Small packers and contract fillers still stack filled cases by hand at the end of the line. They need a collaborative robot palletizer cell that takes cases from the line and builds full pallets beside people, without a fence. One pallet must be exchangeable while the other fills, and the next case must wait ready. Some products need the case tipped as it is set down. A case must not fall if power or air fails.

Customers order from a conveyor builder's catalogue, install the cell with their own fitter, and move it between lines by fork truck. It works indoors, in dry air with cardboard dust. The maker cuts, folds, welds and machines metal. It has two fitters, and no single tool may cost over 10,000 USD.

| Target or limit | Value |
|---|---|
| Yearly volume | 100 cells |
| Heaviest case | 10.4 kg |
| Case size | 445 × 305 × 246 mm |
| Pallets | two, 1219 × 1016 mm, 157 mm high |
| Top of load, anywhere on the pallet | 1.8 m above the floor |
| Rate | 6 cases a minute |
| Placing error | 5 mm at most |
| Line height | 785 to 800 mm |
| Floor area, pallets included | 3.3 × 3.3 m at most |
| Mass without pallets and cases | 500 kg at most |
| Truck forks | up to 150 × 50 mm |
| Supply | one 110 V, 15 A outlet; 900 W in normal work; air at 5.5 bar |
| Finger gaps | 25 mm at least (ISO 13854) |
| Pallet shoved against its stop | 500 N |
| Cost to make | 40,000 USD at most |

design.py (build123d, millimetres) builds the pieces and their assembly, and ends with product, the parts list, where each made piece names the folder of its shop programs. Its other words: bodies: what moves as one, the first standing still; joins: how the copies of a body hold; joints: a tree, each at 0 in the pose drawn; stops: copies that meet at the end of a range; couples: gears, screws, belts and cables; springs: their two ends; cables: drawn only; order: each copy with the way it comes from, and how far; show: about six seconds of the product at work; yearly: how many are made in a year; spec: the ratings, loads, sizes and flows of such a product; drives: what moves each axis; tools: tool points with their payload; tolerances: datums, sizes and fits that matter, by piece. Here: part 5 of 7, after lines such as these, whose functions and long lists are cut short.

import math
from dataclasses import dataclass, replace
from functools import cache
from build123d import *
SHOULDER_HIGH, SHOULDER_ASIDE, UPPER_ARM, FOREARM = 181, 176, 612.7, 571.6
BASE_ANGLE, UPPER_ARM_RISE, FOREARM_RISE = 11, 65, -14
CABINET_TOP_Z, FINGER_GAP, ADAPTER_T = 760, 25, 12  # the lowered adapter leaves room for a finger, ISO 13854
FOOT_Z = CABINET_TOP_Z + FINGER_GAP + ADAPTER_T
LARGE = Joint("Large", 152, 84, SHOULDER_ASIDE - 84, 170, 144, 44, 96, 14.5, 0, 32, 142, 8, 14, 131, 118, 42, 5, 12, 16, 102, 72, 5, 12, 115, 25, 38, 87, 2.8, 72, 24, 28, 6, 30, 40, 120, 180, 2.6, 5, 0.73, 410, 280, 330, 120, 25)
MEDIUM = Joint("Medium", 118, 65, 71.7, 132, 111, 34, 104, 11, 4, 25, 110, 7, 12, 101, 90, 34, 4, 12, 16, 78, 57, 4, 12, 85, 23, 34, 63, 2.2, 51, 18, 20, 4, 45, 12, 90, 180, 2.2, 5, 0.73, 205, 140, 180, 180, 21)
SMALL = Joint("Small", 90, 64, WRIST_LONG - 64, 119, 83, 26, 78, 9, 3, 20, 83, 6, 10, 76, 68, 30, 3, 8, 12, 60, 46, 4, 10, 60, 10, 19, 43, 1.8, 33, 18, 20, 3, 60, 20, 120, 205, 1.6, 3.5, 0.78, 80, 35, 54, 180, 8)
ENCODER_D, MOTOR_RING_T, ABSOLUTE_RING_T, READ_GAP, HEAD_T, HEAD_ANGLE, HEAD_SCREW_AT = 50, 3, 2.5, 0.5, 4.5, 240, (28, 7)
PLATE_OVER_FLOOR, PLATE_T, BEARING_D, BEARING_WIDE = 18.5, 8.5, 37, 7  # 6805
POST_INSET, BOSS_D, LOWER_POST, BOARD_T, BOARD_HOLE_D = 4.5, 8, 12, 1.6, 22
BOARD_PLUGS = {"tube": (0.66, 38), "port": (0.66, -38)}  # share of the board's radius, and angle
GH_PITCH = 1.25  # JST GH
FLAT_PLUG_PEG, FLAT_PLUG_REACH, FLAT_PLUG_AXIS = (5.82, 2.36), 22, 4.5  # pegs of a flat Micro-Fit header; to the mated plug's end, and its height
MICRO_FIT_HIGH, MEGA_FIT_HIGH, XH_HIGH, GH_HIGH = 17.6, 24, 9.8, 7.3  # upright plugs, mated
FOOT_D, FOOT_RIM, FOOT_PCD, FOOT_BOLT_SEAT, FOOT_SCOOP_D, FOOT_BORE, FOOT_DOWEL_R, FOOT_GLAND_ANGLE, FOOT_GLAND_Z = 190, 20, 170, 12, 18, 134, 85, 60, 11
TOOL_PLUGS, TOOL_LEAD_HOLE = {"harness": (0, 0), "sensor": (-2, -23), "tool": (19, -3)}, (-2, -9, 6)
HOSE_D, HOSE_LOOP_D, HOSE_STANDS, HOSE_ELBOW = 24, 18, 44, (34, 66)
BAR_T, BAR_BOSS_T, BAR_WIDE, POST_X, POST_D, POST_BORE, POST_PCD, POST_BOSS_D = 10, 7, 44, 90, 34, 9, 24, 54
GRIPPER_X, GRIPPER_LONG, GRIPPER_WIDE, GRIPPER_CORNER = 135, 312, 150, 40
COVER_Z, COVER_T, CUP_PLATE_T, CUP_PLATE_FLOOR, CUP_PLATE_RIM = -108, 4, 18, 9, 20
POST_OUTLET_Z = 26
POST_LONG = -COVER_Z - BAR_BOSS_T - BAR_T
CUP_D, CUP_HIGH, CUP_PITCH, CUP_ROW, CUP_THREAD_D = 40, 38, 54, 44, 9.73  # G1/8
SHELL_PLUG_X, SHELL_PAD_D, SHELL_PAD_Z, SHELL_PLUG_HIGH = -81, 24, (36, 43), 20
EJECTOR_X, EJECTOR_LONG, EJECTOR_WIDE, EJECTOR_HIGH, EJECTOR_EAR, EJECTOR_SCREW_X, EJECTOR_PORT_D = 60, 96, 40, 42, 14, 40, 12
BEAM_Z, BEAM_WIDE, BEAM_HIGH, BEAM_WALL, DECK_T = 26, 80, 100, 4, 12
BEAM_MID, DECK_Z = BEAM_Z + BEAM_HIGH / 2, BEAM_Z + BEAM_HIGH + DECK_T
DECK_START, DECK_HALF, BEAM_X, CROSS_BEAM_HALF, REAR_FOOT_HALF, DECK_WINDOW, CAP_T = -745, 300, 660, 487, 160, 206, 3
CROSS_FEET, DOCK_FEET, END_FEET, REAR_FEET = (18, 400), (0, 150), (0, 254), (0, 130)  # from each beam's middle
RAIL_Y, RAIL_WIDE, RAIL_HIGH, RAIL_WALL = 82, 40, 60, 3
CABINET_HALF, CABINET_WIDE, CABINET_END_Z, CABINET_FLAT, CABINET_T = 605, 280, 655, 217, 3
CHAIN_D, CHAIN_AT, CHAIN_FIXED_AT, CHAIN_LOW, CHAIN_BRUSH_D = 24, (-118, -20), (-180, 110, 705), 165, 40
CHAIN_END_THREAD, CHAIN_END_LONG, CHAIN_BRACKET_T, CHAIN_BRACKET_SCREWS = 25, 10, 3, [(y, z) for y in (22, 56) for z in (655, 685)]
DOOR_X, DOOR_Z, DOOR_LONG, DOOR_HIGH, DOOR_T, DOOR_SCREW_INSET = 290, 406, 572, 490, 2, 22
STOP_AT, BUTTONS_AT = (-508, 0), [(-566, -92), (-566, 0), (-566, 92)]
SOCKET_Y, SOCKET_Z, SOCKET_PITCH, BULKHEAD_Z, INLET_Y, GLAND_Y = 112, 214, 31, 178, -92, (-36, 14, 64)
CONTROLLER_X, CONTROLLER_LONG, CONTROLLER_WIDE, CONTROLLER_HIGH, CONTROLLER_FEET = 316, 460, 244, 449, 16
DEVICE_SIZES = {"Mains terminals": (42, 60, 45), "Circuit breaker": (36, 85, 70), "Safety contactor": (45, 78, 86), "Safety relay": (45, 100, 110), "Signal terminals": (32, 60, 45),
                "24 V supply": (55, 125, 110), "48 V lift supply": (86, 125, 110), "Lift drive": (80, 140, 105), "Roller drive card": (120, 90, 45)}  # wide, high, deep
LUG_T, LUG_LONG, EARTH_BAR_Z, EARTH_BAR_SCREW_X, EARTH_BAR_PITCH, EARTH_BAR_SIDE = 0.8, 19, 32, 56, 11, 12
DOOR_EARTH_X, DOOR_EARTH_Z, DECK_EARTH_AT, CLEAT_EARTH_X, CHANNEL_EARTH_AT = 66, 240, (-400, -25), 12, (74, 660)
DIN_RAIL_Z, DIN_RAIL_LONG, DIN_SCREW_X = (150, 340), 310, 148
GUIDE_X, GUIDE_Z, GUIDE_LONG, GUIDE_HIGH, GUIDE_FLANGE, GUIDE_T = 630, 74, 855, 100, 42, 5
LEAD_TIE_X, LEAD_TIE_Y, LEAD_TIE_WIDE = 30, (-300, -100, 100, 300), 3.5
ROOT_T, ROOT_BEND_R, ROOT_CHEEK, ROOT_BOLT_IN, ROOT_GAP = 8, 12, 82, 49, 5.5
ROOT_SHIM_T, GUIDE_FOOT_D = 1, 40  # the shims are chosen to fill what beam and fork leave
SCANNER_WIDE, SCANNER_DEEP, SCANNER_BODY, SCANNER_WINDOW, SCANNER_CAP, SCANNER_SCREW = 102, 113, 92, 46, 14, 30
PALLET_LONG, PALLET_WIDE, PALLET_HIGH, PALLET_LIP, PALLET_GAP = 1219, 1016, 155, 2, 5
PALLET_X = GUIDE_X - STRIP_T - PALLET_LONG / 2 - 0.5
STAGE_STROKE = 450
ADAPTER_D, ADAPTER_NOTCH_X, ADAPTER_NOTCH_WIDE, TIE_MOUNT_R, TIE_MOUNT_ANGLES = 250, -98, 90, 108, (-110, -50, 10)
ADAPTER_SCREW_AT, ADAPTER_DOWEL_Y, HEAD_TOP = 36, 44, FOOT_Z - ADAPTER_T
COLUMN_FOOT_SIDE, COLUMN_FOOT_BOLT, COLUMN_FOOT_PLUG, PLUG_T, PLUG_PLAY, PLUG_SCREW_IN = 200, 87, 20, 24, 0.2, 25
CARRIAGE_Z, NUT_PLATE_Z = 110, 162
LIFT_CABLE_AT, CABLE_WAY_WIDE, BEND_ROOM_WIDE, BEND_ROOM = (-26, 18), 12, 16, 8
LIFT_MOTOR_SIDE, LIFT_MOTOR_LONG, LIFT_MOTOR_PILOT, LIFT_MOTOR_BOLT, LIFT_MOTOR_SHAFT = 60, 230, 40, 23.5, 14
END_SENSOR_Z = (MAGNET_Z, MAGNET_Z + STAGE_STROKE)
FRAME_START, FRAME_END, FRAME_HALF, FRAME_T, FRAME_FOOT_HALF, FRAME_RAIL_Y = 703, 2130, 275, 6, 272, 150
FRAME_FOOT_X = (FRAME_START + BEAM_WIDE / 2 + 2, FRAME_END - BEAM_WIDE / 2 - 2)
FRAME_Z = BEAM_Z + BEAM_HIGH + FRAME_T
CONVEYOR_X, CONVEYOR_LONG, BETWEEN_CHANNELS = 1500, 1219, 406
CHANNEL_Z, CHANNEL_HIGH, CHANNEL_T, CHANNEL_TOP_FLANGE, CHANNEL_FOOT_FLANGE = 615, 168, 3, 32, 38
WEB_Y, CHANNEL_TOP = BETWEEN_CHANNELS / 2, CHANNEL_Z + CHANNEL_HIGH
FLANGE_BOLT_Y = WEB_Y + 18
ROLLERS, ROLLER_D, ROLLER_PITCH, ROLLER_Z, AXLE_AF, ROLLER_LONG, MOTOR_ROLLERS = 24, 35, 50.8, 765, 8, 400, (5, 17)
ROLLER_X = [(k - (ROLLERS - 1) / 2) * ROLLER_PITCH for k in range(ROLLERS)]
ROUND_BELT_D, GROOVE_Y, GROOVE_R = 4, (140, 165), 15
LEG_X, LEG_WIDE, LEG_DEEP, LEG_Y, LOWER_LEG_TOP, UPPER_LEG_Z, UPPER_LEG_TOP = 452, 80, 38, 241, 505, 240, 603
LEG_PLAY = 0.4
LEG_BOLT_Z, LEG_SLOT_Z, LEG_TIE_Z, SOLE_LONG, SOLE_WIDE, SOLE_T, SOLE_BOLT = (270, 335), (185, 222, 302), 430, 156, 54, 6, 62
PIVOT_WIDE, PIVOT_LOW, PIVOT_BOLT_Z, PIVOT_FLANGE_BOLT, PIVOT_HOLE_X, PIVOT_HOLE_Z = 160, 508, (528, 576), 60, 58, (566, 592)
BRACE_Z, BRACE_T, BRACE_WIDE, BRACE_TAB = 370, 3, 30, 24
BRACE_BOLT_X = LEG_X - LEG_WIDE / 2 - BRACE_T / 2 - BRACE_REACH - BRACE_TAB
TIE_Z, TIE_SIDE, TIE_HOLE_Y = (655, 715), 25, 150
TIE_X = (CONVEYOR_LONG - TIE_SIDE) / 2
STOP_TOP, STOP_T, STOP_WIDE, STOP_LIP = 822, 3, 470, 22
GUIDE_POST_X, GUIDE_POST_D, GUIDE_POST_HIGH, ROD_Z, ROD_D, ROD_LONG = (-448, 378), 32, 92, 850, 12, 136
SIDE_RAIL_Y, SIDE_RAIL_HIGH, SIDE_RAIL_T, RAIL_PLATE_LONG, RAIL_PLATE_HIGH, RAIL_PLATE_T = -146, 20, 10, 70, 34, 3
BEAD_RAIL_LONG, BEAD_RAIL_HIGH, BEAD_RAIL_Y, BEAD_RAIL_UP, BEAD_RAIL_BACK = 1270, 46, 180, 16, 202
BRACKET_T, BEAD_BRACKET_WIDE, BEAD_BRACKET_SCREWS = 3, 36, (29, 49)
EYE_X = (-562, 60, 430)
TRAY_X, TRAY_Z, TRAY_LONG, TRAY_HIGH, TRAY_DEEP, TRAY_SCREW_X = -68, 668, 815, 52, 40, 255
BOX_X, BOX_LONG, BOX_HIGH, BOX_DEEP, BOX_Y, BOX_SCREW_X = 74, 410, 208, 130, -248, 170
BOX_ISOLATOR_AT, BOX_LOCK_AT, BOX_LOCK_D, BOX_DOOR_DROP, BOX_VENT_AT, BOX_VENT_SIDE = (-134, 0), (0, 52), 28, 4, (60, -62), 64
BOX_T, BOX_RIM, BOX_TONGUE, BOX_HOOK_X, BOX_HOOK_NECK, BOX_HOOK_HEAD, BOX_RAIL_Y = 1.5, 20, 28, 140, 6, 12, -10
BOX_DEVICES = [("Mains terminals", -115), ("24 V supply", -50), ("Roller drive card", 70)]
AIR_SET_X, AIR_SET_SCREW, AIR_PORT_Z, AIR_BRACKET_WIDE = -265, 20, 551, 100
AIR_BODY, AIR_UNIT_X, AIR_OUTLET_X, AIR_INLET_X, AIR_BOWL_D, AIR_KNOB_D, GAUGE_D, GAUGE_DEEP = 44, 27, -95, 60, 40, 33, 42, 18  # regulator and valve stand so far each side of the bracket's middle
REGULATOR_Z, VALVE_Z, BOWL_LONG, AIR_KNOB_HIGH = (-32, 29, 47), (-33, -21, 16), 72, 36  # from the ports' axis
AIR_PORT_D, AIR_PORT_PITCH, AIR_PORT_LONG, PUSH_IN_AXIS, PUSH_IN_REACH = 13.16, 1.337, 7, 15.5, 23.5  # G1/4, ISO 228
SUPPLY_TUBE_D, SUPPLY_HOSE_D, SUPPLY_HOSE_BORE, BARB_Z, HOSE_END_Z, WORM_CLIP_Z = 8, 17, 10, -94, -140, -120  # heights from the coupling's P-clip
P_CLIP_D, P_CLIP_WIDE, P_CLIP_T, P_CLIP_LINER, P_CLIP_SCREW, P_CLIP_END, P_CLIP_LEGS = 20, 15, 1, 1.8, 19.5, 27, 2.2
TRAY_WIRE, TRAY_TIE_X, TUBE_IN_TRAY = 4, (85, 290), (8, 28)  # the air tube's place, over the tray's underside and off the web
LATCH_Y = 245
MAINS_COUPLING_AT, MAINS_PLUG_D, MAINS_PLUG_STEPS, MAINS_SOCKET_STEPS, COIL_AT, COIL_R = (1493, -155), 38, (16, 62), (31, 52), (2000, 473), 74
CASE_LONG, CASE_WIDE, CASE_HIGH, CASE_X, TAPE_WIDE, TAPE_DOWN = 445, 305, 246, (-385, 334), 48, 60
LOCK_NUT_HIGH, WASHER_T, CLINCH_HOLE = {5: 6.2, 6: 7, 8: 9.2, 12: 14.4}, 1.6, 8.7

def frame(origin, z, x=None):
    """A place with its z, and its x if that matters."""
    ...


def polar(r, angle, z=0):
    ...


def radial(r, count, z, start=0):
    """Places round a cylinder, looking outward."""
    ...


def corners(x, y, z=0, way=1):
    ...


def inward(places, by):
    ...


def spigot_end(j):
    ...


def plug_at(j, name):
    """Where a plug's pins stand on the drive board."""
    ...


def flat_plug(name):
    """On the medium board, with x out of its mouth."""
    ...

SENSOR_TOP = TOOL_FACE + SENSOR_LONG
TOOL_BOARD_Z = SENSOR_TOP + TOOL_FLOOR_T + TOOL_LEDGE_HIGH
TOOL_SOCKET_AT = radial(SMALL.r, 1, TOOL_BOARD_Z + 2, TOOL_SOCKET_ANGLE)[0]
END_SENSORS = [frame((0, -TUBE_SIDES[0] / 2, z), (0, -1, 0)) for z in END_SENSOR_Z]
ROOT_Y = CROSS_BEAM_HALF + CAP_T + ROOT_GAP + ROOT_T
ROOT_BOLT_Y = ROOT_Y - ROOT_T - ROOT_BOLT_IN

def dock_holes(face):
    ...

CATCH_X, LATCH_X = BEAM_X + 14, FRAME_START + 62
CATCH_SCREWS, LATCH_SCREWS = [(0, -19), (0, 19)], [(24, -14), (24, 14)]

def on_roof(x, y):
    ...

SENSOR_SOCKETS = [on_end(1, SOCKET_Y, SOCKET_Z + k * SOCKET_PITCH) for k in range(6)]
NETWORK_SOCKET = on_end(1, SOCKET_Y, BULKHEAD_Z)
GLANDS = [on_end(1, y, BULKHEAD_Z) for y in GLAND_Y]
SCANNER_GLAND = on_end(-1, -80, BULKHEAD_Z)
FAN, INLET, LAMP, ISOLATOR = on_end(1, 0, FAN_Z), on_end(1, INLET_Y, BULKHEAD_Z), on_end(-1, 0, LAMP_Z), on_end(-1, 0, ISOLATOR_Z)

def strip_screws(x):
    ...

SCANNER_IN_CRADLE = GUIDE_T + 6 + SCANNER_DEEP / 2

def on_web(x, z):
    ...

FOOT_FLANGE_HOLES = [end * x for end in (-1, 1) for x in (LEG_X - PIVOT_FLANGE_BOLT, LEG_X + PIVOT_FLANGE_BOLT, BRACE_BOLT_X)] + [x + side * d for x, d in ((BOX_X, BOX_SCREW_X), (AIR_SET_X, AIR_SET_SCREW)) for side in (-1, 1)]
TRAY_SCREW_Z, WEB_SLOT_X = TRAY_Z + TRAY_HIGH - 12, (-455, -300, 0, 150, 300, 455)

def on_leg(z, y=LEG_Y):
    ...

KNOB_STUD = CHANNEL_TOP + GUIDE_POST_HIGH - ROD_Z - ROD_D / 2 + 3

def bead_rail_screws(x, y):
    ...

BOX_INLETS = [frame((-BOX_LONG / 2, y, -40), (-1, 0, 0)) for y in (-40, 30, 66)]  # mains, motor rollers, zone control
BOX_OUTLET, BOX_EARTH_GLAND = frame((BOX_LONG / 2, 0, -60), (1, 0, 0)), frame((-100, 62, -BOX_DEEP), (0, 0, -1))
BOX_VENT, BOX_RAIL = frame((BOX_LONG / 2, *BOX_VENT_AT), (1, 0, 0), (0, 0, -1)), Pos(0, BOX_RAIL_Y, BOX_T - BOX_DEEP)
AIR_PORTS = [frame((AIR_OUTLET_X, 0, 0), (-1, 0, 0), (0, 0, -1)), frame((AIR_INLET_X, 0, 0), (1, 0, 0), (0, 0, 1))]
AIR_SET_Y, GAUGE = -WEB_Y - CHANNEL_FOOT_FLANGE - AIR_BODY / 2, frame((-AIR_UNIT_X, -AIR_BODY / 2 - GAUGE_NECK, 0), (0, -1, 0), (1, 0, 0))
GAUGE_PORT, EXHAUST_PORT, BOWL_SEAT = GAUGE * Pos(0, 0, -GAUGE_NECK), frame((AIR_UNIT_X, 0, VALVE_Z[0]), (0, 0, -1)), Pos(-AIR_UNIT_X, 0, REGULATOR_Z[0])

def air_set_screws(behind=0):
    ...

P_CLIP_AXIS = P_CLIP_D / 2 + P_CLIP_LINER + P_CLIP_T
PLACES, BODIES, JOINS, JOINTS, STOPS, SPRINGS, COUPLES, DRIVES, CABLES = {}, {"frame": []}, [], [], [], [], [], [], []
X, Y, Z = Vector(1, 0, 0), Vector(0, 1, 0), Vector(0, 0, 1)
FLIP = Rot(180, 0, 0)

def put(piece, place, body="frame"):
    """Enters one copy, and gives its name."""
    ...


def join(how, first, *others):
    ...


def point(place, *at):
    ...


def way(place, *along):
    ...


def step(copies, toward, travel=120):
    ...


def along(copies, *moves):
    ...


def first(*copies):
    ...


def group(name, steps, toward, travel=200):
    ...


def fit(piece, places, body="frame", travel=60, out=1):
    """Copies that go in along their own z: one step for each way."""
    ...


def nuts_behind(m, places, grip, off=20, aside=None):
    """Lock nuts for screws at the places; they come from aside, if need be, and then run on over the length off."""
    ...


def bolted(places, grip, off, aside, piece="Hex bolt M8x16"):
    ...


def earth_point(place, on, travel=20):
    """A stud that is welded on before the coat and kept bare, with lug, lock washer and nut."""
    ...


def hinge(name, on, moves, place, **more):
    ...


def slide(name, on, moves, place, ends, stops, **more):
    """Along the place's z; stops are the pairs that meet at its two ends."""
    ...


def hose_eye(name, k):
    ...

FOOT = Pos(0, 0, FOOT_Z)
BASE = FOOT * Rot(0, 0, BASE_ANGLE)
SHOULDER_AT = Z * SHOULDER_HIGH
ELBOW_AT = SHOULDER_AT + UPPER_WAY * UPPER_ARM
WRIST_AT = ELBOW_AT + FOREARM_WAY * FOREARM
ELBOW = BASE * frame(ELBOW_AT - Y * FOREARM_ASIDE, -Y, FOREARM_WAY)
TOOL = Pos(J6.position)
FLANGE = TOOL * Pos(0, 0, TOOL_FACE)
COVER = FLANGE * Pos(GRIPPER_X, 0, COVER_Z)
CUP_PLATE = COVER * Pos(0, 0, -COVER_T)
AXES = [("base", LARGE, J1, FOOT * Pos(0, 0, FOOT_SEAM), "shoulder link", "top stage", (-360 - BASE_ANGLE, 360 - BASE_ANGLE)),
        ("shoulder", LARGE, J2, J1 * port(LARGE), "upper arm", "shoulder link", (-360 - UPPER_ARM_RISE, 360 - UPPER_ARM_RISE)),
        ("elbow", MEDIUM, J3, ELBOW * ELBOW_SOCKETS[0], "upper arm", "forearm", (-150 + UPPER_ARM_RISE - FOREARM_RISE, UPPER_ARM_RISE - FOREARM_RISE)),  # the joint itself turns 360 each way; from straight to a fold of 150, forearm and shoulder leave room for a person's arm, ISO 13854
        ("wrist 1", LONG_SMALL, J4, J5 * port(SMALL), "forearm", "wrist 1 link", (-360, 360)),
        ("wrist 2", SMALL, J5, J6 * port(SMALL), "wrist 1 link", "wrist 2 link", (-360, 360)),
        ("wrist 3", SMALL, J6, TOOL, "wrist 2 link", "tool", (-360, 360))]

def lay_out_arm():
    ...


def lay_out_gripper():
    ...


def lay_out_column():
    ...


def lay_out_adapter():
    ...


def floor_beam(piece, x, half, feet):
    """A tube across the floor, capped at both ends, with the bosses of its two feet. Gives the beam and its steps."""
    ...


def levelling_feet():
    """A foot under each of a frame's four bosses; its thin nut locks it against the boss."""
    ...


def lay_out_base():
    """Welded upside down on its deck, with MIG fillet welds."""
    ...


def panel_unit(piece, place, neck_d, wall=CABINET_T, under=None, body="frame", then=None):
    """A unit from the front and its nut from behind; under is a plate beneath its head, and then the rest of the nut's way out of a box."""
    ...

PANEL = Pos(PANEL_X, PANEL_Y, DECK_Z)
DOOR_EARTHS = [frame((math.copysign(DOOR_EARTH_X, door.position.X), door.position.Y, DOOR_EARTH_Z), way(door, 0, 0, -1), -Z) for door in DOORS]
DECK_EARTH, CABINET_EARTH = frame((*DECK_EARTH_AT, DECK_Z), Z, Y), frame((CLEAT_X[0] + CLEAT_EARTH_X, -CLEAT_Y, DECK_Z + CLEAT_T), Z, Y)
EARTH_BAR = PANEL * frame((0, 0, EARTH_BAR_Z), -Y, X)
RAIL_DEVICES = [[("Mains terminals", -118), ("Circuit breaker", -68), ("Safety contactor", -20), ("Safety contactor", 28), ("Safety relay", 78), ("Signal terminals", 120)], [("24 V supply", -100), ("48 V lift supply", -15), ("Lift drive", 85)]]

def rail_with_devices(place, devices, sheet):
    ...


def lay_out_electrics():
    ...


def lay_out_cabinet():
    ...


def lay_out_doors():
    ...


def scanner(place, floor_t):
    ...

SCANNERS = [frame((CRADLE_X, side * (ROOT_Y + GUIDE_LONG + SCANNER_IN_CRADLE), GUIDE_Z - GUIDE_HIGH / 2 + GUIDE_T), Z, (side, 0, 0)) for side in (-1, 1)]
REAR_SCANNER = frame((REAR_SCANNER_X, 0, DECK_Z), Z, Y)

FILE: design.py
def lay_out_guides():
    steps = []
    for side, sits in zip((-1, 1), SCANNERS):
        tip = sits * Pos(0, -SCANNER_IN_CRADLE, GUIDE_HIGH / 2 - GUIDE_T)
        channel, root = put("Pallet guide", Pos(GUIDE_X, side * (ROOT_Y + GUIDE_LONG / 2), GUIDE_Z)), put("Guide root", frame((BEAM_X, side * ROOT_Y, GUIDE_Z), Z, (-side, 0, 0)))
        cradle, floor, guard = put("Scanner cradle", tip), put("Cradle floor", tip * Pos(0, 0, -GUIDE_HIGH / 2)), put("Scanner guard", tip * Pos(0, 0, GUIDE_HIGH / 2))
        grommet = put("Cable grommet", tip * frame((0, 0, -10), Y))
        join("snap", grommet, cradle)
        join("weld", channel, root, cradle)
        join("weld", cradle, floor, guard)
        join("weld", floor, foot := put("Guide foot", tip * Pos(0, GUIDE_FOOT_D, -GUIDE_Z)))
        rail = PLACES["Pallet guide"][-1]
        ties = [put("Lead tie", rail * Pos(0, y, GUIDE_HIGH / 2)) for y in LEAD_TIE_Y]
        for tie in ties:
            join("tie", tie, channel)
        cheek, bolt_at = BEAM_WIDE / 2 + ROOT_T + ROOT_SHIM_T, lambda x: frame((BEAM_X + x, side * ROOT_BOLT_Y, GUIDE_Z), X * math.copysign(1, x))
        steps += [*group("near guide" if side < 0 else "far guide", [first(channel), step(root, -Y * side), step(cradle, Y * side), step(floor, -Z), step(foot, -Z), step(guard, Z), step(grommet, Y * side, 30), *scanner(sits, GUIDE_T),
                                                                     step(put("Stop strip", rail), -X), *fit("Hex bolt M8x25", [rail * p for p in strip_screws(GUIDE_T)]), {"put": ties, "in_place": "tied"}], Y * side),
                  step([put("Root shim", bolt_at(end * BEAM_WIDE / 2)) for end in (-1, 1)], Z), *fit("Hex bolt M12x120", [bolt_at(-cheek)], travel=130), *fit("Lock nut M12", [bolt_at(cheek)])]
    return [*steps, *scanner(REAR_SCANNER, DECK_T)]


CONVEYOR = Pos(CONVEYOR_X, 0, 0)
FAR_SIDE = CONVEYOR * Rot(0, 0, 180)
CONTROL_BOX = CONVEYOR * frame((BOX_X, BOX_Y, CHANNEL_Z - BOX_HIGH / 2), -Y, X)
CHANNEL_EARTHS = [CONVEYOR * frame((CHANNEL_EARTH_AT[0], side * WEB_Y, CHANNEL_EARTH_AT[1]), Y * -side, -X) for side in (-1, 1)]
AIR_SET, TRAY = CONVEYOR * Pos(AIR_SET_X, AIR_SET_Y, AIR_PORT_Z), CONVEYOR * on_web(TRAY_X, TRAY_Z)
LEAD_CLIP, COUPLING_CLIP = [CONVEYOR * Pos(end * LEG_X - PIVOT_HOLE_X - P_CLIP_SCREW, 0, 0) * on_leg(z) for end, z in zip((-1, 1), PIVOT_HOLE_Z)]
LEAD_BUNDLE, AIR_COUPLING = [Pos((clip * Pos(0, 0, P_CLIP_AXIS)).position) for clip in (LEAD_CLIP, COUPLING_CLIP)]
BOX_EARTH, BOX_DOOR_EARTH = CONTROL_BOX * Pos(-168, -72, BOX_T - BOX_DEEP), CONTROL_BOX * frame((-90, -55, 0), -Z, -X)


def on_foot_flange(xs):
    return [Pos(x, -FLANGE_BOLT_Y, CHANNEL_Z + CHANNEL_T) for x in xs]


def lay_out_control_box():
    """Welded and fitted on the bench, hung under the near channel, and closed by a door that hooks in below and is locked above."""
    body, left, right, front = [put("Control box " + piece, CONTROL_BOX) for piece in ("body", "left end", "right end", "front")]
    nut, vent = put("Door nut", CONTROL_BOX * Pos(*BOX_LOCK_AT, -BOX_T) * FLIP), put("Control box vent", CONTROL_BOX * BOX_VENT)
    join("press", front, nut)
    join("weld", body, left, right, front)
    join("snap", vent, right)
    box = [first(body), step(left, -X), step(right, X), *group("box front", [first(front), step(nut, Y, 20)], -Y), *earth_point(BOX_EARTH, body, 160), step(vent, X, 30),
           *rail_with_devices(CONTROL_BOX * BOX_RAIL, BOX_DEVICES, BOX_T)]
    box += panel_unit("Cabinet gland", CONTROL_BOX * BOX_INLETS[0], 20, BOX_T, then=Y * -160)
    for place in (*BOX_INLETS[1:], BOX_OUTLET, BOX_EARTH_GLAND):
        box += panel_unit("Small gland", CONTROL_BOX * place, 12, BOX_T, then=Y * -160)
    door, face = put("Control box door", CONTROL_BOX), CONTROL_BOX * Pos(0, 0, DOOR_T)
    hooks = [put("Door hook", CONTROL_BOX * Pos(side * BOX_HOOK_X, BOX_RIM + (BOX_HOOK_NECK - BOX_HIGH) / 2) * FLIP) for side in (-1, 1)]
    join("weld", door, *hooks)
    shut = [first(door), step(hooks, Y, 20), *earth_point(BOX_DOOR_EARTH, door), *panel_unit("Control box switch", face * Pos(*BOX_ISOLATOR_AT), 22, DOOR_T, "Isolator shield")]
    return [*group("control box", box, -Y), *bolted([CONVEYOR * p for p in on_foot_flange(FOOT_FLANGE_HOLES[6:8])], CHANNEL_T + BOX_T, 24, Y * -120),
            {"group": "box door", "steps": shut}, along("@box door", Z * BOX_HOOK_NECK, Y * -120), *fit("Control box lock", [face * Pos(*BOX_LOCK_AT)])]


def p_clip(place):
    return [put(piece, place) for piece in ("P-clip band", "P-clip liner")]


def lay_out_air():
    """The air set on its bracket; the tube tied in the tray; the shop's hose coupled to a plug that a P-clip holds on the pivot plate."""
    regulator, valve = AIR_SET * Pos(-AIR_UNIT_X, 0, 0), AIR_SET * Pos(AIR_UNIT_X, 0, 0)
    body, knobs = put("Air set", AIR_SET), [put("Regulator knob", regulator * Pos(0, 0, REGULATOR_Z[2])), put("Lock-out knob", valve * Pos(0, 0, VALVE_Z[2]))]
    gauge = [put("Air gauge", AIR_SET * GAUGE), put("Air gauge dial", AIR_SET * GAUGE * Pos(0, 0, GAUGE_DEEP - 3))]
    join("press", body, *knobs)
    join("press", *gauge)
    air_set = [first(put("Air set bracket", AIR_SET)), step([body, *knobs], -Y), step(put("Filter bowl", AIR_SET * BOWL_SEAT), -Z, 40), step(gauge, -Y, 40), *fit("Valve silencer", [AIR_SET * EXHAUST_PORT]),
               *fit("Button screw M5x10", [AIR_SET * p for p in air_set_screws(BRACKET_T)]), *fit("Outlet elbow", [AIR_SET * AIR_PORTS[0]]), *fit("Inlet elbow", [AIR_SET * AIR_PORTS[1]])]
    tray, tray_screws = put("Wire tray", TRAY), [CONVEYOR * on_web(TRAY_X + side * TRAY_SCREW_X, TRAY_SCREW_Z) * Pos(0, 0, TRAY_WIRE) for side in (-1, 1)]
    ties = [put("Tray tie", CONVEYOR * frame((x, -WEB_Y - CHANNEL_T, TRAY_Z), Z, -Y)) for x in TRAY_TIE_X]
    plug, socket, hose, worm = put("Air plug", AIR_COUPLING), put("Air coupling", AIR_COUPLING), put("Air hose end", AIR_COUPLING * Pos(0, 0, HOSE_END_Z)), put("Hose clip", AIR_COUPLING * Pos(0, 0, WORM_CLIP_Z))
    lead_clip, plug_clip = p_clip(LEAD_CLIP), p_clip(COUPLING_CLIP)
    for tie in ties:
        join("tie", tie, tray)
    join("clamp", plug_clip[1], plug)
    join("snap", plug, socket)
    join("press", socket, hose)
    join("clamp", hose, worm)
    clip_screws = [clip * Pos(P_CLIP_SCREW, 0, P_CLIP_LEGS) for clip in (LEAD_CLIP, COUPLING_CLIP)]
    return [*group("air set", air_set, -Y), *bolted([CONVEYOR * p for p in on_foot_flange(FOOT_FLANGE_HOLES[8:])], CHANNEL_T + BRACKET_T, 220, Y * -150),
            step(tray, -Y), *fit("Button screw M6x16", tray_screws), nuts_behind(6, tray_screws, TRAY_WIRE + CHANNEL_T, 150, Z * -200), {"put": ties, "in_place": "tied"},
            step(lead_clip, -Y), *group("air coupling", [first(plug), step(socket, -Z), step(hose, -Z), step(worm, -Z), step(plug_clip, Z)], -Y),
            *fit("Button screw M6x16", clip_screws), nuts_behind(6, clip_screws, P_CLIP_LEGS + CHANNEL_T, 60, Z * -200)]


def lay_out_bead_rail():
    top = CONVEYOR * Pos(0, 0, CHANNEL_TOP)
    rail = [first(put("Bead rail", top)), step([put("Bead rail bracket", top * Pos(-x, 0, 0)) for x in GUIDE_POST_X], Y),
            *fit("Button screw M5x8", [top * p for x in GUIDE_POST_X for p in bead_rail_screws(-x, BEAD_RAIL_BACK + BRACKET_T)])]
    return [*group("bead rail", rail, Z), *bolted([top * frame((-x, FLANGE_BOLT_Y, -CHANNEL_T), -Z) for x in GUIDE_POST_X], CHANNEL_T + BRACKET_T, 80, None)]


def lay_out_rollers():
    rollers, steps = [], []
    for k, x in enumerate(ROLLER_X):
        kind, place, body = "Motor roller" if k in MOTOR_ROLLERS else "Roller", CONVEYOR * frame((x, 0, ROLLER_Z), Y, X), f"roller {k + 1}"
        tube, axle = put(kind, place, body), put(kind + " axle", place)
        hinge(body, "frame", body, place)
        rollers.append(tube)
        steps.append(step([tube, axle], Y, 30))
        if k in MOTOR_ROLLERS:
            DRIVES.append({"joint": body, "by": [axle, tube], "rated": 1.2, "peak": 2.5, "speed": 1000})
    for zone, motor in enumerate(MOTOR_ROLLERS):
        for k in range(zone * ROLLERS // 2, (zone + 1) * ROLLERS // 2 - 1):
            belt = put("Round belt", CONVEYOR * frame((ROLLER_X[k] + ROLLER_PITCH / 2, GROOVE_Y[k % 2], ROLLER_Z), Y, X))
            follower, driver = (k, k + 1) if k < motor else (k + 1, k)
            COUPLES.append({"follows": f"roller {follower + 1}", "drive": f"roller {driver + 1}", "between": [rollers[follower], rollers[driver]], "belt": belt})
            steps.append({"put": [belt], "in_place": "wound"})  # an endless elastic ring, stretched over the rollers' ends before the far channel goes on
    return steps


def lay_out_conveyor():
    at = lambda places, side=CONVEYOR: [side * p for p in places]
    deck = put("Conveyor frame deck", CONVEYOR * Pos(0, 0, FRAME_Z))
    feet = [floor_beam(piece, x, FRAME_FOOT_HALF, at) for piece, x, at in zip(("Conveyor frame foot", "Conveyor end foot"), FRAME_FOOT_X, (DOCK_FEET, END_FEET))]
    rails = [put("Conveyor frame rail", Pos((FRAME_START + FRAME_END) / 2, side * FRAME_RAIL_Y, FRAME_Z - FRAME_T - RAIL_HIGH / 2) * Rot(0, 0, 90)) for side in (-1, 1)]
    join("weld", deck, feet[0][0], feet[1][0], *rails)
    pins = fit("Docking pin", [PLACES["Conveyor frame foot"][0] * p for p in dock_holes(-1)])
    join("weld", feet[0][0], *pins[0]["put"])
    steps = [first(deck), step(rails, -Z), *feet[0][1], *feet[1][1], *pins, *levelling_feet()]
    for end in (-1, 1):
        legs = [side * Pos(x * LEG_X, 0, 0) for side, x in ((CONVEYOR, end), (FAR_SIDE, -end))]
        tie, uppers = put("Leg tie", CONVEYOR * Pos(end * LEG_X, 0, LEG_TIE_Z)), [put("Upper leg", leg) for leg in legs]
        join("weld", tie, *uppers)
        stand = [first(tie), step(uppers[0], -Y), step(uppers[1], Y)]
        for k, leg in enumerate(legs):
            lower, sole = put("Lower leg", leg), put("Leg sole", leg * Pos(0, -FLANGE_BOLT_Y, FRAME_Z))
            join("weld", lower, sole)
            stand += [*group(f"leg {end + k + 2}", [first(lower), step(sole, -Z)], way(leg, 0, -1, 0)), *bolted(at([on_leg(z) for z in LEG_BOLT_Z], leg), 2 * CHANNEL_T, 60, X * 150),
                      step(put("Pivot plate", leg), way(leg, 0, -1, 0)), *bolted(at([on_leg(z) for z in PIVOT_BOLT_Z], leg), 2 * CHANNEL_T, 60, X * 150)]
        soles = at([Pos(end * LEG_X, 0) * p for p in corners(SOLE_BOLT, FLANGE_BOLT_Y, FRAME_Z + SOLE_T)])
        steps += [*group(f"stand {end + 2}", stand, Z), *fit("Washer M8", soles, travel=30), *bolted(inward(soles, -WASHER_T), WASHER_T + SOLE_T + FRAME_T, 100, None, "Hex bolt M8x25")]
    tie_bolts = [on_web(end * TIE_X, z) for end in (-1, 1) for z in TIE_Z]
    near, far = [put("Side channel", side) for side in (CONVEYOR, FAR_SIDE)]
    bed = [first(near), *earth_point(CHANNEL_EARTHS[0], near), step([put("Tie bar", CONVEYOR * Pos(end * TIE_X, 0, z)) for end in (-1, 1) for z in TIE_Z], Y), *fit("Hex bolt M8x16", at(tie_bolts)),
           *lay_out_rollers(), *group("far channel", [first(far), *earth_point(CHANNEL_EARTHS[1], far)], Y), *fit("Hex bolt M8x16", at(tie_bolts, FAR_SIDE))]
    steps += group("roller bed", bed, Z)
    under_top_flange = lambda xs: [frame((x, -FLANGE_BOLT_Y, CHANNEL_TOP - CHANNEL_T), -Z) for x in xs]
    for side in (CONVEYOR, FAR_SIDE):
        steps += bolted(at(on_foot_flange(FOOT_FLANGE_HOLES[:2] + FOOT_FLANGE_HOLES[3:5]), side), 2 * CHANNEL_T, 130, way(side, 0, -150, 0))
    for end in (-1, 1):
        foot = CONVEYOR * frame((end * (LEG_X - LEG_WIDE / 2), FLANGE_BOLT_Y, BRACE_Z), Z, X * -end)
        steps += [step(put("Knee brace", foot), Y), *bolted([foot * frame((BRACE_T, 0, 0), X)], BRACE_T + 2 * CHANNEL_T + LEG_PLAY, 22, Y * -120, "Hex bolt M8x20"), *bolted(at(on_foot_flange([-end * BRACE_BOLT_X]), FAR_SIDE), CHANNEL_T + BRACE_T, 16, Y * 150)]
    stop = CONVEYOR * Pos(-CONVEYOR_LONG / 2, 0, 0)
    steps += [step(put("End stop", stop), -X), *fit("Hex bolt M8x16", [stop * frame((-STOP_T, side * TIE_HOLE_Y, z), -X) for side in (-1, 1) for z in TIE_Z])]
    rods = [CONVEYOR * frame((x, SIDE_RAIL_Y - SIDE_RAIL_T - RAIL_PLATE_T, ROD_Z), Y, X) for x in GUIDE_POST_X]
    steps += [step([put("Guide post", CONVEYOR * Pos(x, -FLANGE_BOLT_Y, CHANNEL_TOP)) for x in GUIDE_POST_X], Z), step([put("Photo eye", CONVEYOR * Pos(x, -FLANGE_BOLT_Y, CHANNEL_TOP)) for x in EYE_X], Z),
              *fit("Hex bolt M8x16", at(under_top_flange(GUIDE_POST_X + EYE_X)), travel=25), step([put("Guide rod", p, "side rail") for p in rods], Y, 150), *fit("Rail plate", rods, "side rail"),
              step(put("Side rail", CONVEYOR * frame((0, SIDE_RAIL_Y, ROD_Z), Y, X), "side rail"), Y), *fit("Countersunk screw M6x25", [p * Pos(0, 0, SIDE_RAIL_T + RAIL_PLATE_T - 0.1) for p in rods], "side rail"),
              *fit("Rod knob", [p * Pos(0, 0, -ROD_LONG) * FLIP for p in rods], "side rail"), *fit("Star knob", at([Pos(x, -FLANGE_BOLT_Y, ROD_Z + ROD_D / 2 + KNOB_STUD) for x in GUIDE_POST_X]))]
    to_post = GUIDE_POST_D / 2 - FLANGE_BOLT_Y - SIDE_RAIL_Y + SIDE_RAIL_T + RAIL_PLATE_T
    slide("side rail", "frame", "side rail", rods[0], (to_post, to_post + ROD_LONG - GUIDE_POST_D), [("Rail plate-1", "Guide post-1"), ("Rod knob-1", "Guide post-1")], holds_by=["Star knob-1", "Guide rod-1"])
    steps = [*group("conveyor", steps, X, 100), *lay_out_bead_rail(), *lay_out_control_box(), *lay_out_air()]
    for side in (-1, 1):
        catch, latch = Pos(CATCH_X, side * LATCH_Y, DECK_Z), Pos(LATCH_X, side * LATCH_Y, FRAME_Z)
        steps += [step([put("Latch catch", catch), put("Toggle latch", latch)], Z), *fit("Button screw M5x10", [catch * Pos(*p, 4) for p in CATCH_SCREWS] + [latch * Pos(*p, 4) for p in LATCH_SCREWS])]  # drawn shut, without its lever's joint
    return steps


MAINS_COUPLING = Pos(*MAINS_COUPLING_AT, FRAME_Z + MAINS_PLUG_D / 2)


def lay_out_leads():
    plug = [put(piece, MAINS_COUPLING * frame((0, 0, 0), -X, Z)) for piece in ("Mains plug", "Mains plug collar")]
    coupling = [put(piece, MAINS_COUPLING * frame((0, 0, 0), X, Z)) for piece in ("Mains coupling", "Mains coupling cap")]
    join("rests", "Conveyor frame deck-1", *coupling)
    return [along(plug + coupling, Z * 40, Y * -250)]


CASE_Z, CASE_HOIST, PALLET_TURN = ROLLER_Z + ROLLER_D / 2, 240, -90
CASE_DROP, CUP_GAP = CASE_Z - PALLET_HIGH - PALLET_LIP, CUP_PLATE.position.Z - CUP_PLATE_T - CUP_HIGH - CASE_Z - CASE_HIGH


def lay_out_loads():
    """Cases and pallets only lie there."""
    pallets = [put("Pallet", Pos(PALLET_X, side * (DECK_HALF + PALLET_GAP + PALLET_WIDE / 2), 0), name) for side, name in ((-1, "frame"), (1, "far pallet"))]
    JOINTS.append({"name": "far pallet", "type": "slide", "on": "frame", "moves": "far pallet", "at": point(PLACES["Pallet"][1], 0, 0, 0), "axis": [-1, 0, 0], "range": [0, PALLET_LONG], "loose": True})
    cases = [put("Case", CONVEYOR * Pos(x, SIDE_RAIL_Y + 2 + CASE_WIDE / 2, CASE_Z), name) for x, name in zip(CASE_X, ("first case", "second case"))]
    JOINTS.append({"name": "first case", "type": "turn-slide", "on": "frame", "moves": "first case", "at": [0, 0, CASE_Z], "axis": [0, 0, 1], "range": {"slide": [-CASE_DROP, CASE_HOIST], "turn": [PALLET_TURN, 0]},
                   "loose": True, "after": {"first case.slide": CASE_HOIST, "first case.turn": PALLET_TURN, "lift": STAGE_STROKE}})
    JOINTS.append({"name": "second case", "type": "slide", "on": "frame", "moves": "second case", "at": point(PLACES["Case"][1], 0, 0, 0), "axis": [0, 0, 1], "range": [0, CASE_HOIST], "loose": True})
    return [step(cases, X, 1400), step(pallets, -X, 1400)]


PICK_OUT = (CONVEYOR_X + CASE_X[0] - CUP_PLATE.position.X) / math.cos(math.radians(BASE_ANGLE))


def reach_down(drop, out=PICK_OUT):
    """Angles that take the level gripper down, and out over the middle of the case."""
    to = WRIST_AT - SHOULDER_AT - Z * drop + X * out
    bend = math.acos((to.length**2 - UPPER_ARM**2 - FOREARM**2) / (2 * UPPER_ARM * FOREARM))
    rise = math.atan2(to.Z, to.X) + math.atan2(FOREARM * math.sin(bend), UPPER_ARM + FOREARM * math.cos(bend))
    shoulder, elbow = math.degrees(rise) - UPPER_ARM_RISE, UPPER_ARM_RISE - FOREARM_RISE - math.degrees(bend)
    return {"shoulder": round(shoulder, 2), "elbow": round(elbow, 2), "wrist 1": round(shoulder + elbow, 2)}


ORDER = [*lay_out_base(), *lay_out_column(), *lay_out_electrics(), *lay_out_cabinet(), *lay_out_adapter(),
         *lay_out_arm(), *lay_out_gripper(), *lay_out_guides(), *lay_out_conveyor(), *lay_out_leads(), *lay_out_doors(), *lay_out_loads()]


# ---- Cables and hoses

LEAD, GREY_LEAD, BLUE_LEAD, RED_LEAD, EARTH_LEAD = "black rubber", "#7d8b99 plastic", "#2a7fd4 plastic", "#b01c34 plastic", "#9bbf30 plastic"
BRAKE_LEAD_D, SENSOR_LEAD_D, ARM_CABLE_D, AIR_TUBE_D, MAINS_D, SIGNAL_D, WIRE_D = 1, 1.2, 7, 6, 8, 4.5, 3
CELL = Location()


def via(body, place, *points):
    """Stops of a cable on one body; three more numbers after a point give the way on from there."""
    return [(body, Vector(point(place, *p[:3])), Vector(way(place, *p[3:])) if p[3:] else None) for p in points]


def laid(*points):
    return via("frame", CELL, *points)


def back(stops):
    return [(body, at, heading and -heading) for body, at, heading in stops[::-1]]


def cable(d, finish, *runs):
    stops, through = [stop for run in runs for stop in run], []
    for k, (body, at, heading) in enumerate(stops):
        if heading is None:
            chords = [b[1] - a[1] for a, b in zip(stops, stops[1:])][max(k - 1, 0) : k + 1]
            heading = sum((chord / chord.length**2 for chord in chords), Vector())
        through.append([body, [round(v, 1) for v in at], [round(v, 3) + 0 for v in heading.normalized()]])
    CABLES.append({"d": d, "finish": finish, "through": through})


def over_board(j, start, plug, d, aside=(0, 0)):
    """Up through the board at start, over, and down through an upright plug to its pins."""
    high = {"motor": MEGA_FIT_HIGH if j is LARGE else MICRO_FIT_HIGH, **dict.fromkeys(BOARD_PLUGS, MICRO_FIT_HIGH if j is LARGE else XH_HIGH)}.get(plug, GH_HIGH)
    a, b, top = Vector(*start[:2]), Vector(*plug_at(j, plug)) + Vector(aside), j.board_z + BOARD_T
    run, bend = (b - a).normalized(), min(3 * d + 0.5, (b - a).length / 2)
    crest = [(p.X, p.Y, top + high + bend, *run) for p in (a + run * bend, b - run * bend)]
    return [(a.X, a.Y, j.board_z, 0, 0, 1), (a.X, a.Y, top + high, 0, 0, 1), *crest[: 1 + ((b - a).length > 2 * bend + 1)], (b.X, b.Y, top + high, 0, 0, -1), (b.X, b.Y, top + 1, 0, 0, -1)]


def into_flat_plug(plug, aside=0):
    place, z = flat_plug(plug), MEDIUM.board_z + BOARD_T
    return [(*point(place, x, aside, z + up), *way(place, -1, 0, 0)) for x, up in ((FLAT_PLUG_REACH, FLAT_PLUG_AXIS), (0, FLAT_PLUG_AXIS - 1.5))]


def wire_joint(j, case, body):
    """Lays the leads of motor, brake and encoders. Gives the harness's ways to the board: through the tube, and through the port."""
    outer, top, beside, deck = j.pilot_d / 2 - 5, j.plate_z + PLATE_T, 1.5 * j.lead_pitch + 0.4, j.board_z + BOARD_T
    notch = lambda side, z, r=outer: (*(Rot(0, 0, j.lead_angle) * Pos(r, side, z)).position,)
    for side, finish in ((-1, RED_LEAD), (0, LEAD), (1, BLUE_LEAD)):
        across, low, bend, outward = j.lead_pitch * side, j.floor + j.lead_d / 2 + 0.1, 3 * j.lead_d + 0.1, polar(1, j.lead_angle)
        flat = [(*notch(across, deck), 0, 0, 1), (*notch(across + 8, deck + 8, outer - 4), 0.5, -1, 0), (-37, -13 - across, deck + 7, 1, 0, 0), *into_flat_plug("motor", 3.5 * side)]
        cable(j.lead_d, finish, via(body, case, (*notch(across, low, j.stator_d / 2 - 4), *outward), (*notch(across, low, outer - bend), *outward), (*notch(across, low + bend), 0, 0, 1),
                                    *(flat if j is MEDIUM else over_board(j, notch(across, 0), "motor", j.lead_d, (0, -3 * side)))))
    for k, finish in enumerate((RED_LEAD, LEAD)):
        cable(BRAKE_LEAD_D, finish, via(body, case, polar(j.pin_r, j.pin_angle + math.degrees(6 / j.pin_r), top + 2 + 2 * k), polar(outer - 7, (j.pin_angle + j.lead_angle) / 2, top + 3 + 2 * k),
                                        polar(outer - 5, j.lead_angle - 14, top + 4 + 2 * k), *over_board(j, notch(-beside, 0, outer + 1.6 * k + 0.6), "brake", BRAKE_LEAD_D, (GH_PITCH * (k - 0.5), 0))))
    head = lambda z: (*(Rot(0, 0, HEAD_ANGLE) * Pos(HEAD_SCREW_AT[0] + 2, -11, z)).position,)
    cable(SENSOR_LEAD_D, GREY_LEAD, via(body, case, head(j.plate_z - 2.5), (*notch(beside, j.plate_z + 2, outer + 1), 0, 0, 1), *over_board(j, notch(beside, 0, outer + 1), "motor encoder", SENSOR_LEAD_D)))
    cable(SENSOR_LEAD_D, GREY_LEAD, via(body, case, head(top + 2.5), *over_board(j, notch(beside - 1.6, 0, outer + 2.8), "absolute encoder", SENSOR_LEAD_D)))
    x, low, bend = j.pilot_d / 2 - 5, j.axis_z + 3.5, 3 * j.harness_d + 1
    if j is MEDIUM:
        from_tube, from_port = [(0, 0, deck - 11, 0, 0, 1), *into_flat_plug("tube")], [(x, 0, deck - 8, 0, 0, 1), (x - 2, -11, deck + 6, -0.3, -1, 0.2), *into_flat_plug("port")]
    else:
        from_tube, from_port = over_board(j, (0, 0), "tube", j.harness_d), over_board(j, (x, 0), "port", j.harness_d)[1:]
    return via(body, case, (0, 0, spigot_end(j), 0, 0, 1), *from_tube), via(body, case, (x + bend, 0, low, -1, 0, 0), (x, 0, low + bend, 0, 0, 1), *from_port)

def wire_arm():
    """Gives the arm cable's way from the foot's gland to the first board."""
    (tube1, port1), (tube2, port2), (tube3, port3), (tube4, port4), (tube5, port5), (tube6, port6) = [wire_joint(j, case, body) for _, j, case, _, body, _, _ in AXES]
    through_elbow = via("forearm", ELBOW, (0, 0, 30, 0, 0, -1), (30, 0, 0, 1, 0, 0))
    for (_, j, *_), runs in zip(AXES[1:], ((back(port1), tube2[1:]), (back(port2), port3), (back(tube3), through_elbow, port4), (back(tube4[1:]), port5), (back(tube5[1:]), port6))):
        cable(j.harness_d, LEAD, *runs)
    deck, (x, y, _) = TOOL_BOARD_Z + BOARD_T, TOOL_LEAD_HOLE
    cable(SMALL.harness_d, LEAD, back(tube6), via("tool", TOOL, (*TOOL_PLUGS["harness"], deck + 1, 0, 0, -1)))
    cable(SENSOR_LEAD_D, LEAD, via("tool", TOOL, (x, y, SENSOR_TOP, 0, 0, 1), (x, y, deck - 1, 0, 0, 1), (x, y - 5, deck + 3, 0, -1, 0), (*TOOL_PLUGS["sensor"], deck + 1.5, 0, -1, 0)))
    cable(SENSOR_LEAD_D, LEAD, via("tool", TOOL, (*TOOL_PLUGS["tool"], deck + 1.5, 0, -1, 0)), via("tool", TOOL * TOOL_SOCKET_AT, (2, 0, -17, 0, 0, 1), (0, 0, -7, 0, 0, 1)))
    hole = SHELL_PLUG_X
    cable(WIRE_D, LEAD, via("tool", TOOL * TOOL_SOCKET_AT, (0, 0, 16, 0, 0, 1), (-16, 0, 30, -1, 0, 0)), via("tool", COVER, (hole + 2, -36, 96), (hole, -16, 80), (hole, 0, SHELL_PAD_Z[1] + SHELL_PLUG_HIGH, 0, 0, -1), (hole, 0, 30, 0, 0, -1), (hole + 16, -19, 12), (hole + 50, -25, 12), (EJECTOR_X - 32, -14, 16, 1, 0.3, 0)))
    gland = FOOT * radial(FOOT_D / 2, 1, FOOT_GLAND_Z, FOOT_GLAND_ANGLE)[0]
    return via("top stage", gland, (0, 0, 22, 0, 0, -1), (0, 0, -40, 0, 0, -1)) + via("top stage", FOOT, (0, 0, 58, 0, 0, 1)) + tube1


def in_chain(x=0, y=0):
    """From the energy chain's fixed end to its moving one, so far off its middle. The bight rises with the middle stage, half as far as the arm."""
    a, b = Vector(*CHAIN_FIXED_AT[:2]) + Vector(x, y), Vector(CHAIN_AT) + Vector(x, y)
    level, middle = CHAIN_LOW + (b - a).length / 2, (a + b) / 2
    return (laid((a.X, a.Y, CHAIN_FIXED_AT[2] - CHAIN_END_LONG, 0, 0, -1)) + via("middle stage", CELL, (a.X, a.Y, level, 0, 0, -1), (middle.X, middle.Y, CHAIN_LOW, *(b - a)), (b.X, b.Y, level, 0, 0, 1))
            + via("top stage", CELL, (b.X, b.Y, FOOT_Z - CHAIN_END_LONG, 0, 0, 1)))


def through_chain(angle):
    """One of the three lines in the energy chain, clamped in both its ends."""
    x, y, _ = polar(4.3, angle)
    return laid((CHAIN_FIXED_AT[0] + x, CHAIN_FIXED_AT[1] + y, CHAIN_FIXED_AT[2] + 13, 0, 0, -1)) + in_chain(x, y) + via("top stage", CELL, (CHAIN_AT[0] + x, CHAIN_AT[1] + y, FOOT_Z + 13, 0, 0, 1))


CONTROLLER_TOP, CONTROLLER_END = DECK_Z + CONTROLLER_FEET + CONTROLLER_HIGH, CONTROLLER_X + CONTROLLER_LONG / 2


def device(k, side, x=0):
    """The way out of a terminal on top (1) or underneath (-1) of a device on the rails."""
    (piece, at), rail = [(d, z) for devices, z in zip(RAIL_DEVICES, DIN_RAIL_Z) for d in devices][k]
    _, high, deep = DEVICE_SIZES[piece]
    return via("frame", PANEL, (at + x, -0.45 * deep, rail + side * high / 2, 0, 0, side))


def jumper(finish, a, b):
    (_, p, out), (_, q, into) = a[0], b[0]
    bight = [("frame", Vector((p.X + q.X) / 2, min(p.Y, q.Y) - 4, (max if out.Z > 0 else min)(p.Z, q.Z) + 18 * out.Z), q - p)] if out.Z == into.Z else []
    cable(WIRE_D, finish, a, bight, back(b))


def into_lug(place, collar=1):
    return via("frame", place, (LUG_LONG, 0, collar + 2.5, -1, 0, 0))


def out_of_elbow(k):
    return via("frame", AIR_SET * AIR_PORTS[k], *[(x, 0, PUSH_IN_AXIS, 1, 0, 0) for x in (PUSH_IN_REACH - 14, PUSH_IN_REACH)])


LOOP_START = via("top stage", CELL, (-122, -22, 850, -0.4, -0.15, 1))


def wire_cabinet(into_arm):
    terminals, breaker, first_contactor, second_contactor, relay, signals, supply_24, supply_48, lift_drive = range(9)
    side_way, inner_end = -(CONTROLLER_WIDE + CABINET_WIDE) / 4, CABINET_HALF - 12
    past_controller = lambda z: laid((CONTROLLER_END + 18, -104, z, -0.3, -1, 0), (CONTROLLER_END - 8, side_way, z, -1, 0, 0), (-100, side_way, z, -1, 0, 0))
    cable(MAINS_D, BLUE_LEAD, via("frame", INLET, (0, 0, -24, -0.5, 0, -1)), past_controller(DECK_Z + 24)[1:], laid((-500, -100, 200), (-572, -60, 330), (-572, -45, 425)), via("frame", ISOLATOR, (11, 0, -33, -1, 0, 0)))
    cable(AIR_TUBE_D, LEAD, via("frame", ISOLATOR, (0, -11, -33, 0, -1, 0)), laid((-540, 20, 385), (-470, 36, 372)), back(device(breaker, 1)))
    for finish, a, b in ((LEAD, (breaker, -1), (terminals, -1, 14)), (LEAD, (terminals, 1, 12), (supply_24, -1, -14)), (LEAD, (terminals, -1), (first_contactor, -1)), (LEAD, (first_contactor, 1, 12), (second_contactor, 1, -12)),
                         (LEAD, (second_contactor, 1), (supply_48, -1, 28)), (RED_LEAD, (supply_48, 1, 20), (lift_drive, 1, -20)), (BLUE_LEAD, (supply_24, -1, 14), (signals, 1, -10)), (BLUE_LEAD, (signals, -1, -8), (relay, -1, 14)),
                         (BLUE_LEAD, (relay, -1), (second_contactor, -1, 14)), (BLUE_LEAD, (relay, -1, -14), (first_contactor, -1, 14)), (BLUE_LEAD, (relay, 1, 14), (lift_drive, -1))):
        jumper(finish, device(*a), device(*b))
    earth_way, low = lambda k: via("frame", EARTH_BAR, ((k - 3.5) * EARTH_BAR_PITCH, 0, EARTH_BAR_SIDE, 0, 0, 1)), DECK_Z + 4 * WIRE_D
    cable(WIRE_D, EARTH_LEAD, earth_way(1), laid((-430, 38, 190), (-495, 44, 212)), back(device(terminals, -1, -14)))
    cable(WIRE_D, EARTH_LEAD, earth_way(0), laid((-450, 20, 162), (-535, -30, 158)), into_lug(CABINET_EARTH, 0))
    cable(WIRE_D, EARTH_LEAD, earth_way(2), into_lug(DECK_EARTH, 0))
    for k, lug in enumerate(DOOR_EARTHS):  # each with a bight that lets its door stand beside the opening
        x, side = lug.position.X, math.copysign(1, lug.position.Y)
        y = side * (116 + 4 * (k % 2))
        cable(WIRE_D, EARTH_LEAD, earth_way(3 + k), laid((-320 + 6 * k, 6 * k - 8, low), (-190, side * 30 + 6 * k - 18, low), (-140, y, low + 4 * (k % 2)), (x - 40, y, 176 + 40 * (k % 2))), into_lug(lug))
    into_controller = lambda y, z: laid((-200, -90, z), (-90, -105, z, 1, 0, 0), (30, -105, z, 1, 0, 0), (CONTROLLER_X - CONTROLLER_LONG / 2, y, z, 1, 0, 0))
    cable(MAINS_D, LEAD, device(terminals, -1, -6), laid((-470, -20, 212)), into_controller(-100, 212))
    cable(SIGNAL_D, GREY_LEAD, device(relay, 1, -4), laid((-280, -30, 372)), into_controller(-100, 372))
    cable(SIGNAL_D, GREY_LEAD, device(signals, -1, 8), laid((-235, 0, 228)), into_controller(-100, 228))
    cable(SIGNAL_D, BLUE_LEAD, device(lift_drive, 1, 24), laid((-245, -30, 580)), into_controller(-100, 580))
    cable(MAINS_D, LEAD, via("frame", GLANDS[2], (0, 0, -12, 0, 0, -1)), laid((CONTROLLER_END + 14, 30, 200)), past_controller(200), laid((-300, -70, 196), (-345, 10, 204)), back(device(second_contactor, -1, -6)))
    down_front = lambda k: laid((-520, -75 - 6 * k, 520), (-400, -75 - 6 * k, 392))
    cable(SIGNAL_D, RED_LEAD, via("frame", on_roof(*STOP_AT), (0, 0, -43, 0, 0, -1)), down_front(0), laid((-325, -10, 376)), back(device(relay, 1, -14)))
    for k, (place, behind) in enumerate([*[(on_roof(*at), 40) for at in BUTTONS_AT], (LAMP, 36)]):
        cable(WIRE_D, GREY_LEAD, via("frame", place, (0, 0, -behind, 0, 0, -1)), laid((-535, -30 - 6 * k, 568)), down_front(k + 1), laid((-270 + 4 * k, -30, 384)), back(device(signals, 1, 4 * k - 4)))
    cable(WIRE_D, GREY_LEAD, via("frame", FAN, (-40, 60, -14, 0, 1, 0)), laid((580, -48, 600), (545, -60, 628), (400, -90, 640), (60, -105, 640), (-100, -105, 640), (-225, -70, 520), (-228, 10, 370)), back(device(signals, 1, 13)))
    for k, sensor in enumerate(END_SENSORS):
        z = END_SENSOR_Z[k]
        cable(WIRE_D, GREY_LEAD, via("frame", sensor, (0, 0, 28, 0, 0, 1)), laid((-14, -121, z + 4, -1, 0, 0.3), (-110, -115, z + 14), (-222, -60, 392)), back(device(lift_drive, -1, 22 + 8 * k)))
    cable(CHAIN_D, "black plastic", in_chain())  # round energy chain, which hangs in a U; its links are not drawn
    (x, y), bend, in_way = LIFT_CABLE_AT, 3 * ARM_CABLE_D, FOOT_Z - ADAPTER_T / 2
    cable(ARM_CABLE_D, LEAD, device(lift_drive, 1, 4), laid((-270, 60, 660), (-235, 92, 722), (-206, 104, 740, 1, 0.3, 0)), through_chain(150),
          via("top stage", CELL, (-138, -12, FOOT_Z + 36, -1, 0.5, 0), (-156, 8, FOOT_Z + 15, 0, 0.5, -1), (-132, y, in_way, 1, 0, 0), (x - bend, y, in_way, 1, 0, 0), (x, y, in_way - bend, 0, 0, -1), (x, y, HEAD_TOP - PLUG_T - 26, 0, 0, -1)),
          via("middle stage", CELL, (x, y, CARRIAGE_Z + PLUG_T + LIFT_MOTOR_LONG, 0, 0, -1)))  # from the head's gland to the motor it is a coil cord, 360 to 810 long, drawn straight
    for socket in (*SENSOR_SOCKETS, NETWORK_SOCKET):
        cable(SIGNAL_D, GREY_LEAD, via("frame", socket, (0, 0, -18, 0, 0, -1), (0, 0, CONTROLLER_END - CABINET_HALF, 0, 0, -1)))
    cable(SIGNAL_D, LEAD, via("frame", REAR_SCANNER, (-SCANNER_WIDE / 2, -20, 40, -1, 0, 0)), via("frame", SCANNER_GLAND, (0, 0, 26, 0, 0, -1), (0, 0, -12, 0, 0, -1)), laid((-480, -55, 186), (-320, -15, 190)), back(device(relay, -1, 7)))
    ring_z = FOOT_Z + ARM_CABLE_D / 2 + 2
    tied = [(*polar(TIE_MOUNT_R, a, ring_z), *polar(1, a + 90)) for a in range(TIE_MOUNT_ANGLES[0], TIE_MOUNT_ANGLES[-1] + 1, 30)]
    round_foot = via("top stage", CELL, (*polar(116, -156, FOOT_Z + 38), *polar(1, -66)), polar(110, -130, FOOT_Z + 17), *tied, polar(124, 34, ring_z + 2), polar(140, 50, ring_z + 5))
    cable(ARM_CABLE_D, LEAD, laid((130, 95, CONTROLLER_TOP, 0, 0, 1), (95, 103, 685), (0, 106, 738, -1, 0, 0), (-158, 106, 739, -1, 0, 0)), through_chain(-90), round_foot, into_arm)
    cable(AIR_TUBE_D, LEAD, out_of_elbow(0), laid((1120, -262, 484), (1093, -260, 428), (1042, -256, 390), (999, -250, 381), (950, -222, 366), (860, -100, 260), (720, GLAND_Y[1], 186)), via("frame", GLANDS[1], (0, 0, 28, 0, 0, -1), (0, 0, -12, 0, 0, -1)),
          laid((CONTROLLER_END + 14, 50, 230), (CONTROLLER_END + 18, 85, 330), (CONTROLLER_END + 16, 85, 590), (520, 85, 630), (200, 110, 670), (0, 116, 736, -1, 0, 0), (-157, 113, 737, -1, 0, 0)), through_chain(30), LOOP_START)
    cable(11, LEAD, laid((CONTROLLER_END, GLAND_Y[0], BULKHEAD_Z, 1, 0, 0), (CABINET_HALF + 30, GLAND_Y[0], BULKHEAD_Z, 1, 0, 0), (760, -70, 225), (880, -190, 215), (940, -290, 130), (1050, -305, 30), (1180, -310, 6), (1480, -325, 6), (1900, -345, 6), (2300, -470, 6)))  # to the pendant


def lay_hoses():
    eye = lambda name, k, z=0: via(name.lower(), hose_eye(name, k), (0, 0, z, 0, 0, 1))
    over_elbow = via("upper arm", BASE * Pos(ELBOW_AT), (-72, -150, 60)) + via("forearm", BASE * Pos(ELBOW_AT), (20, -90, 88))
    cable(HOSE_LOOP_D, "black plastic", LOOP_START, via("top stage", CELL, (-178, -40, 910), (-254, -54, 940)), via("shoulder link", CELL, (-345, -62, 944, -1, -0.1, 0), (-407, -126, 930, 0, -1, -0.1), (-340, -192, 934, 1, -0.05, 0.1)),
          via("upper arm", CELL, (-226, -190, 969), (-90, -188, 1052)), eye("Upper arm", 0, -12))  # the hose's slack for base and shoulder, smooth, with the air tube inside
    cable(HOSE_D, "black plastic", eye("Upper arm", 0, -12), eye("Upper arm", 1), over_elbow, eye("Forearm", 0), eye("Forearm", 1, -7))  # corrugated, with the air tube inside
    cable(AIR_TUBE_D, LEAD, via("forearm", hose_eye("Forearm", 1), (HOSE_ELBOW[0], 0, HOSE_ELBOW[1], 1, 0, 0)), via("forearm", CELL, (845, 105, 1595), (900, 85, 1632)), via("wrist 2 link", CELL, (990, 55, 1590), (1048, 25, 1470)),
          via("tool", FLANGE, (POST_X, 0, 20, 0, 0, -1)), via("tool", COVER, (POST_X - GRIPPER_X, 0, POST_LONG, 0, 0, -1), (POST_X - GRIPPER_X, 0, POST_OUTLET_Z + 18, 0, 0, -1), (POST_X - GRIPPER_X + 18, 0, POST_OUTLET_Z, 1, 0, 0), (EJECTOR_X - 32, 0, POST_OUTLET_Z, 1, 0, 0)))
    in_tray = lambda x: via("frame", TRAY, (x, *TUBE_IN_TRAY, 1, 0, 0))
    cable(SUPPLY_HOSE_D, LEAD, via("frame", AIR_COUPLING, (0, 0, HOSE_END_Z, 0, 0, -1)), laid((1883, -256, 385), (1903, -258, 304), (1934, -260, 230), (2008, -288, 148), (2120, -320, 40), (2200, -345, 9, 1, -0.7, 0), (2295, -429, 9, 1, -1, 0)))  # from the shop's air
    cable(SUPPLY_TUBE_D, LEAD, out_of_elbow(1), laid((1327, -262, 616), (1365, -255, 655), (1400, -241, 674)), in_tray(-4), in_tray(TRAY_LONG / 2), laid((1868, -247, 656)), via("frame", AIR_COUPLING, (0, 0, 24, 0, 0, -1), (0, 0, 8, 0, 0, -1)))
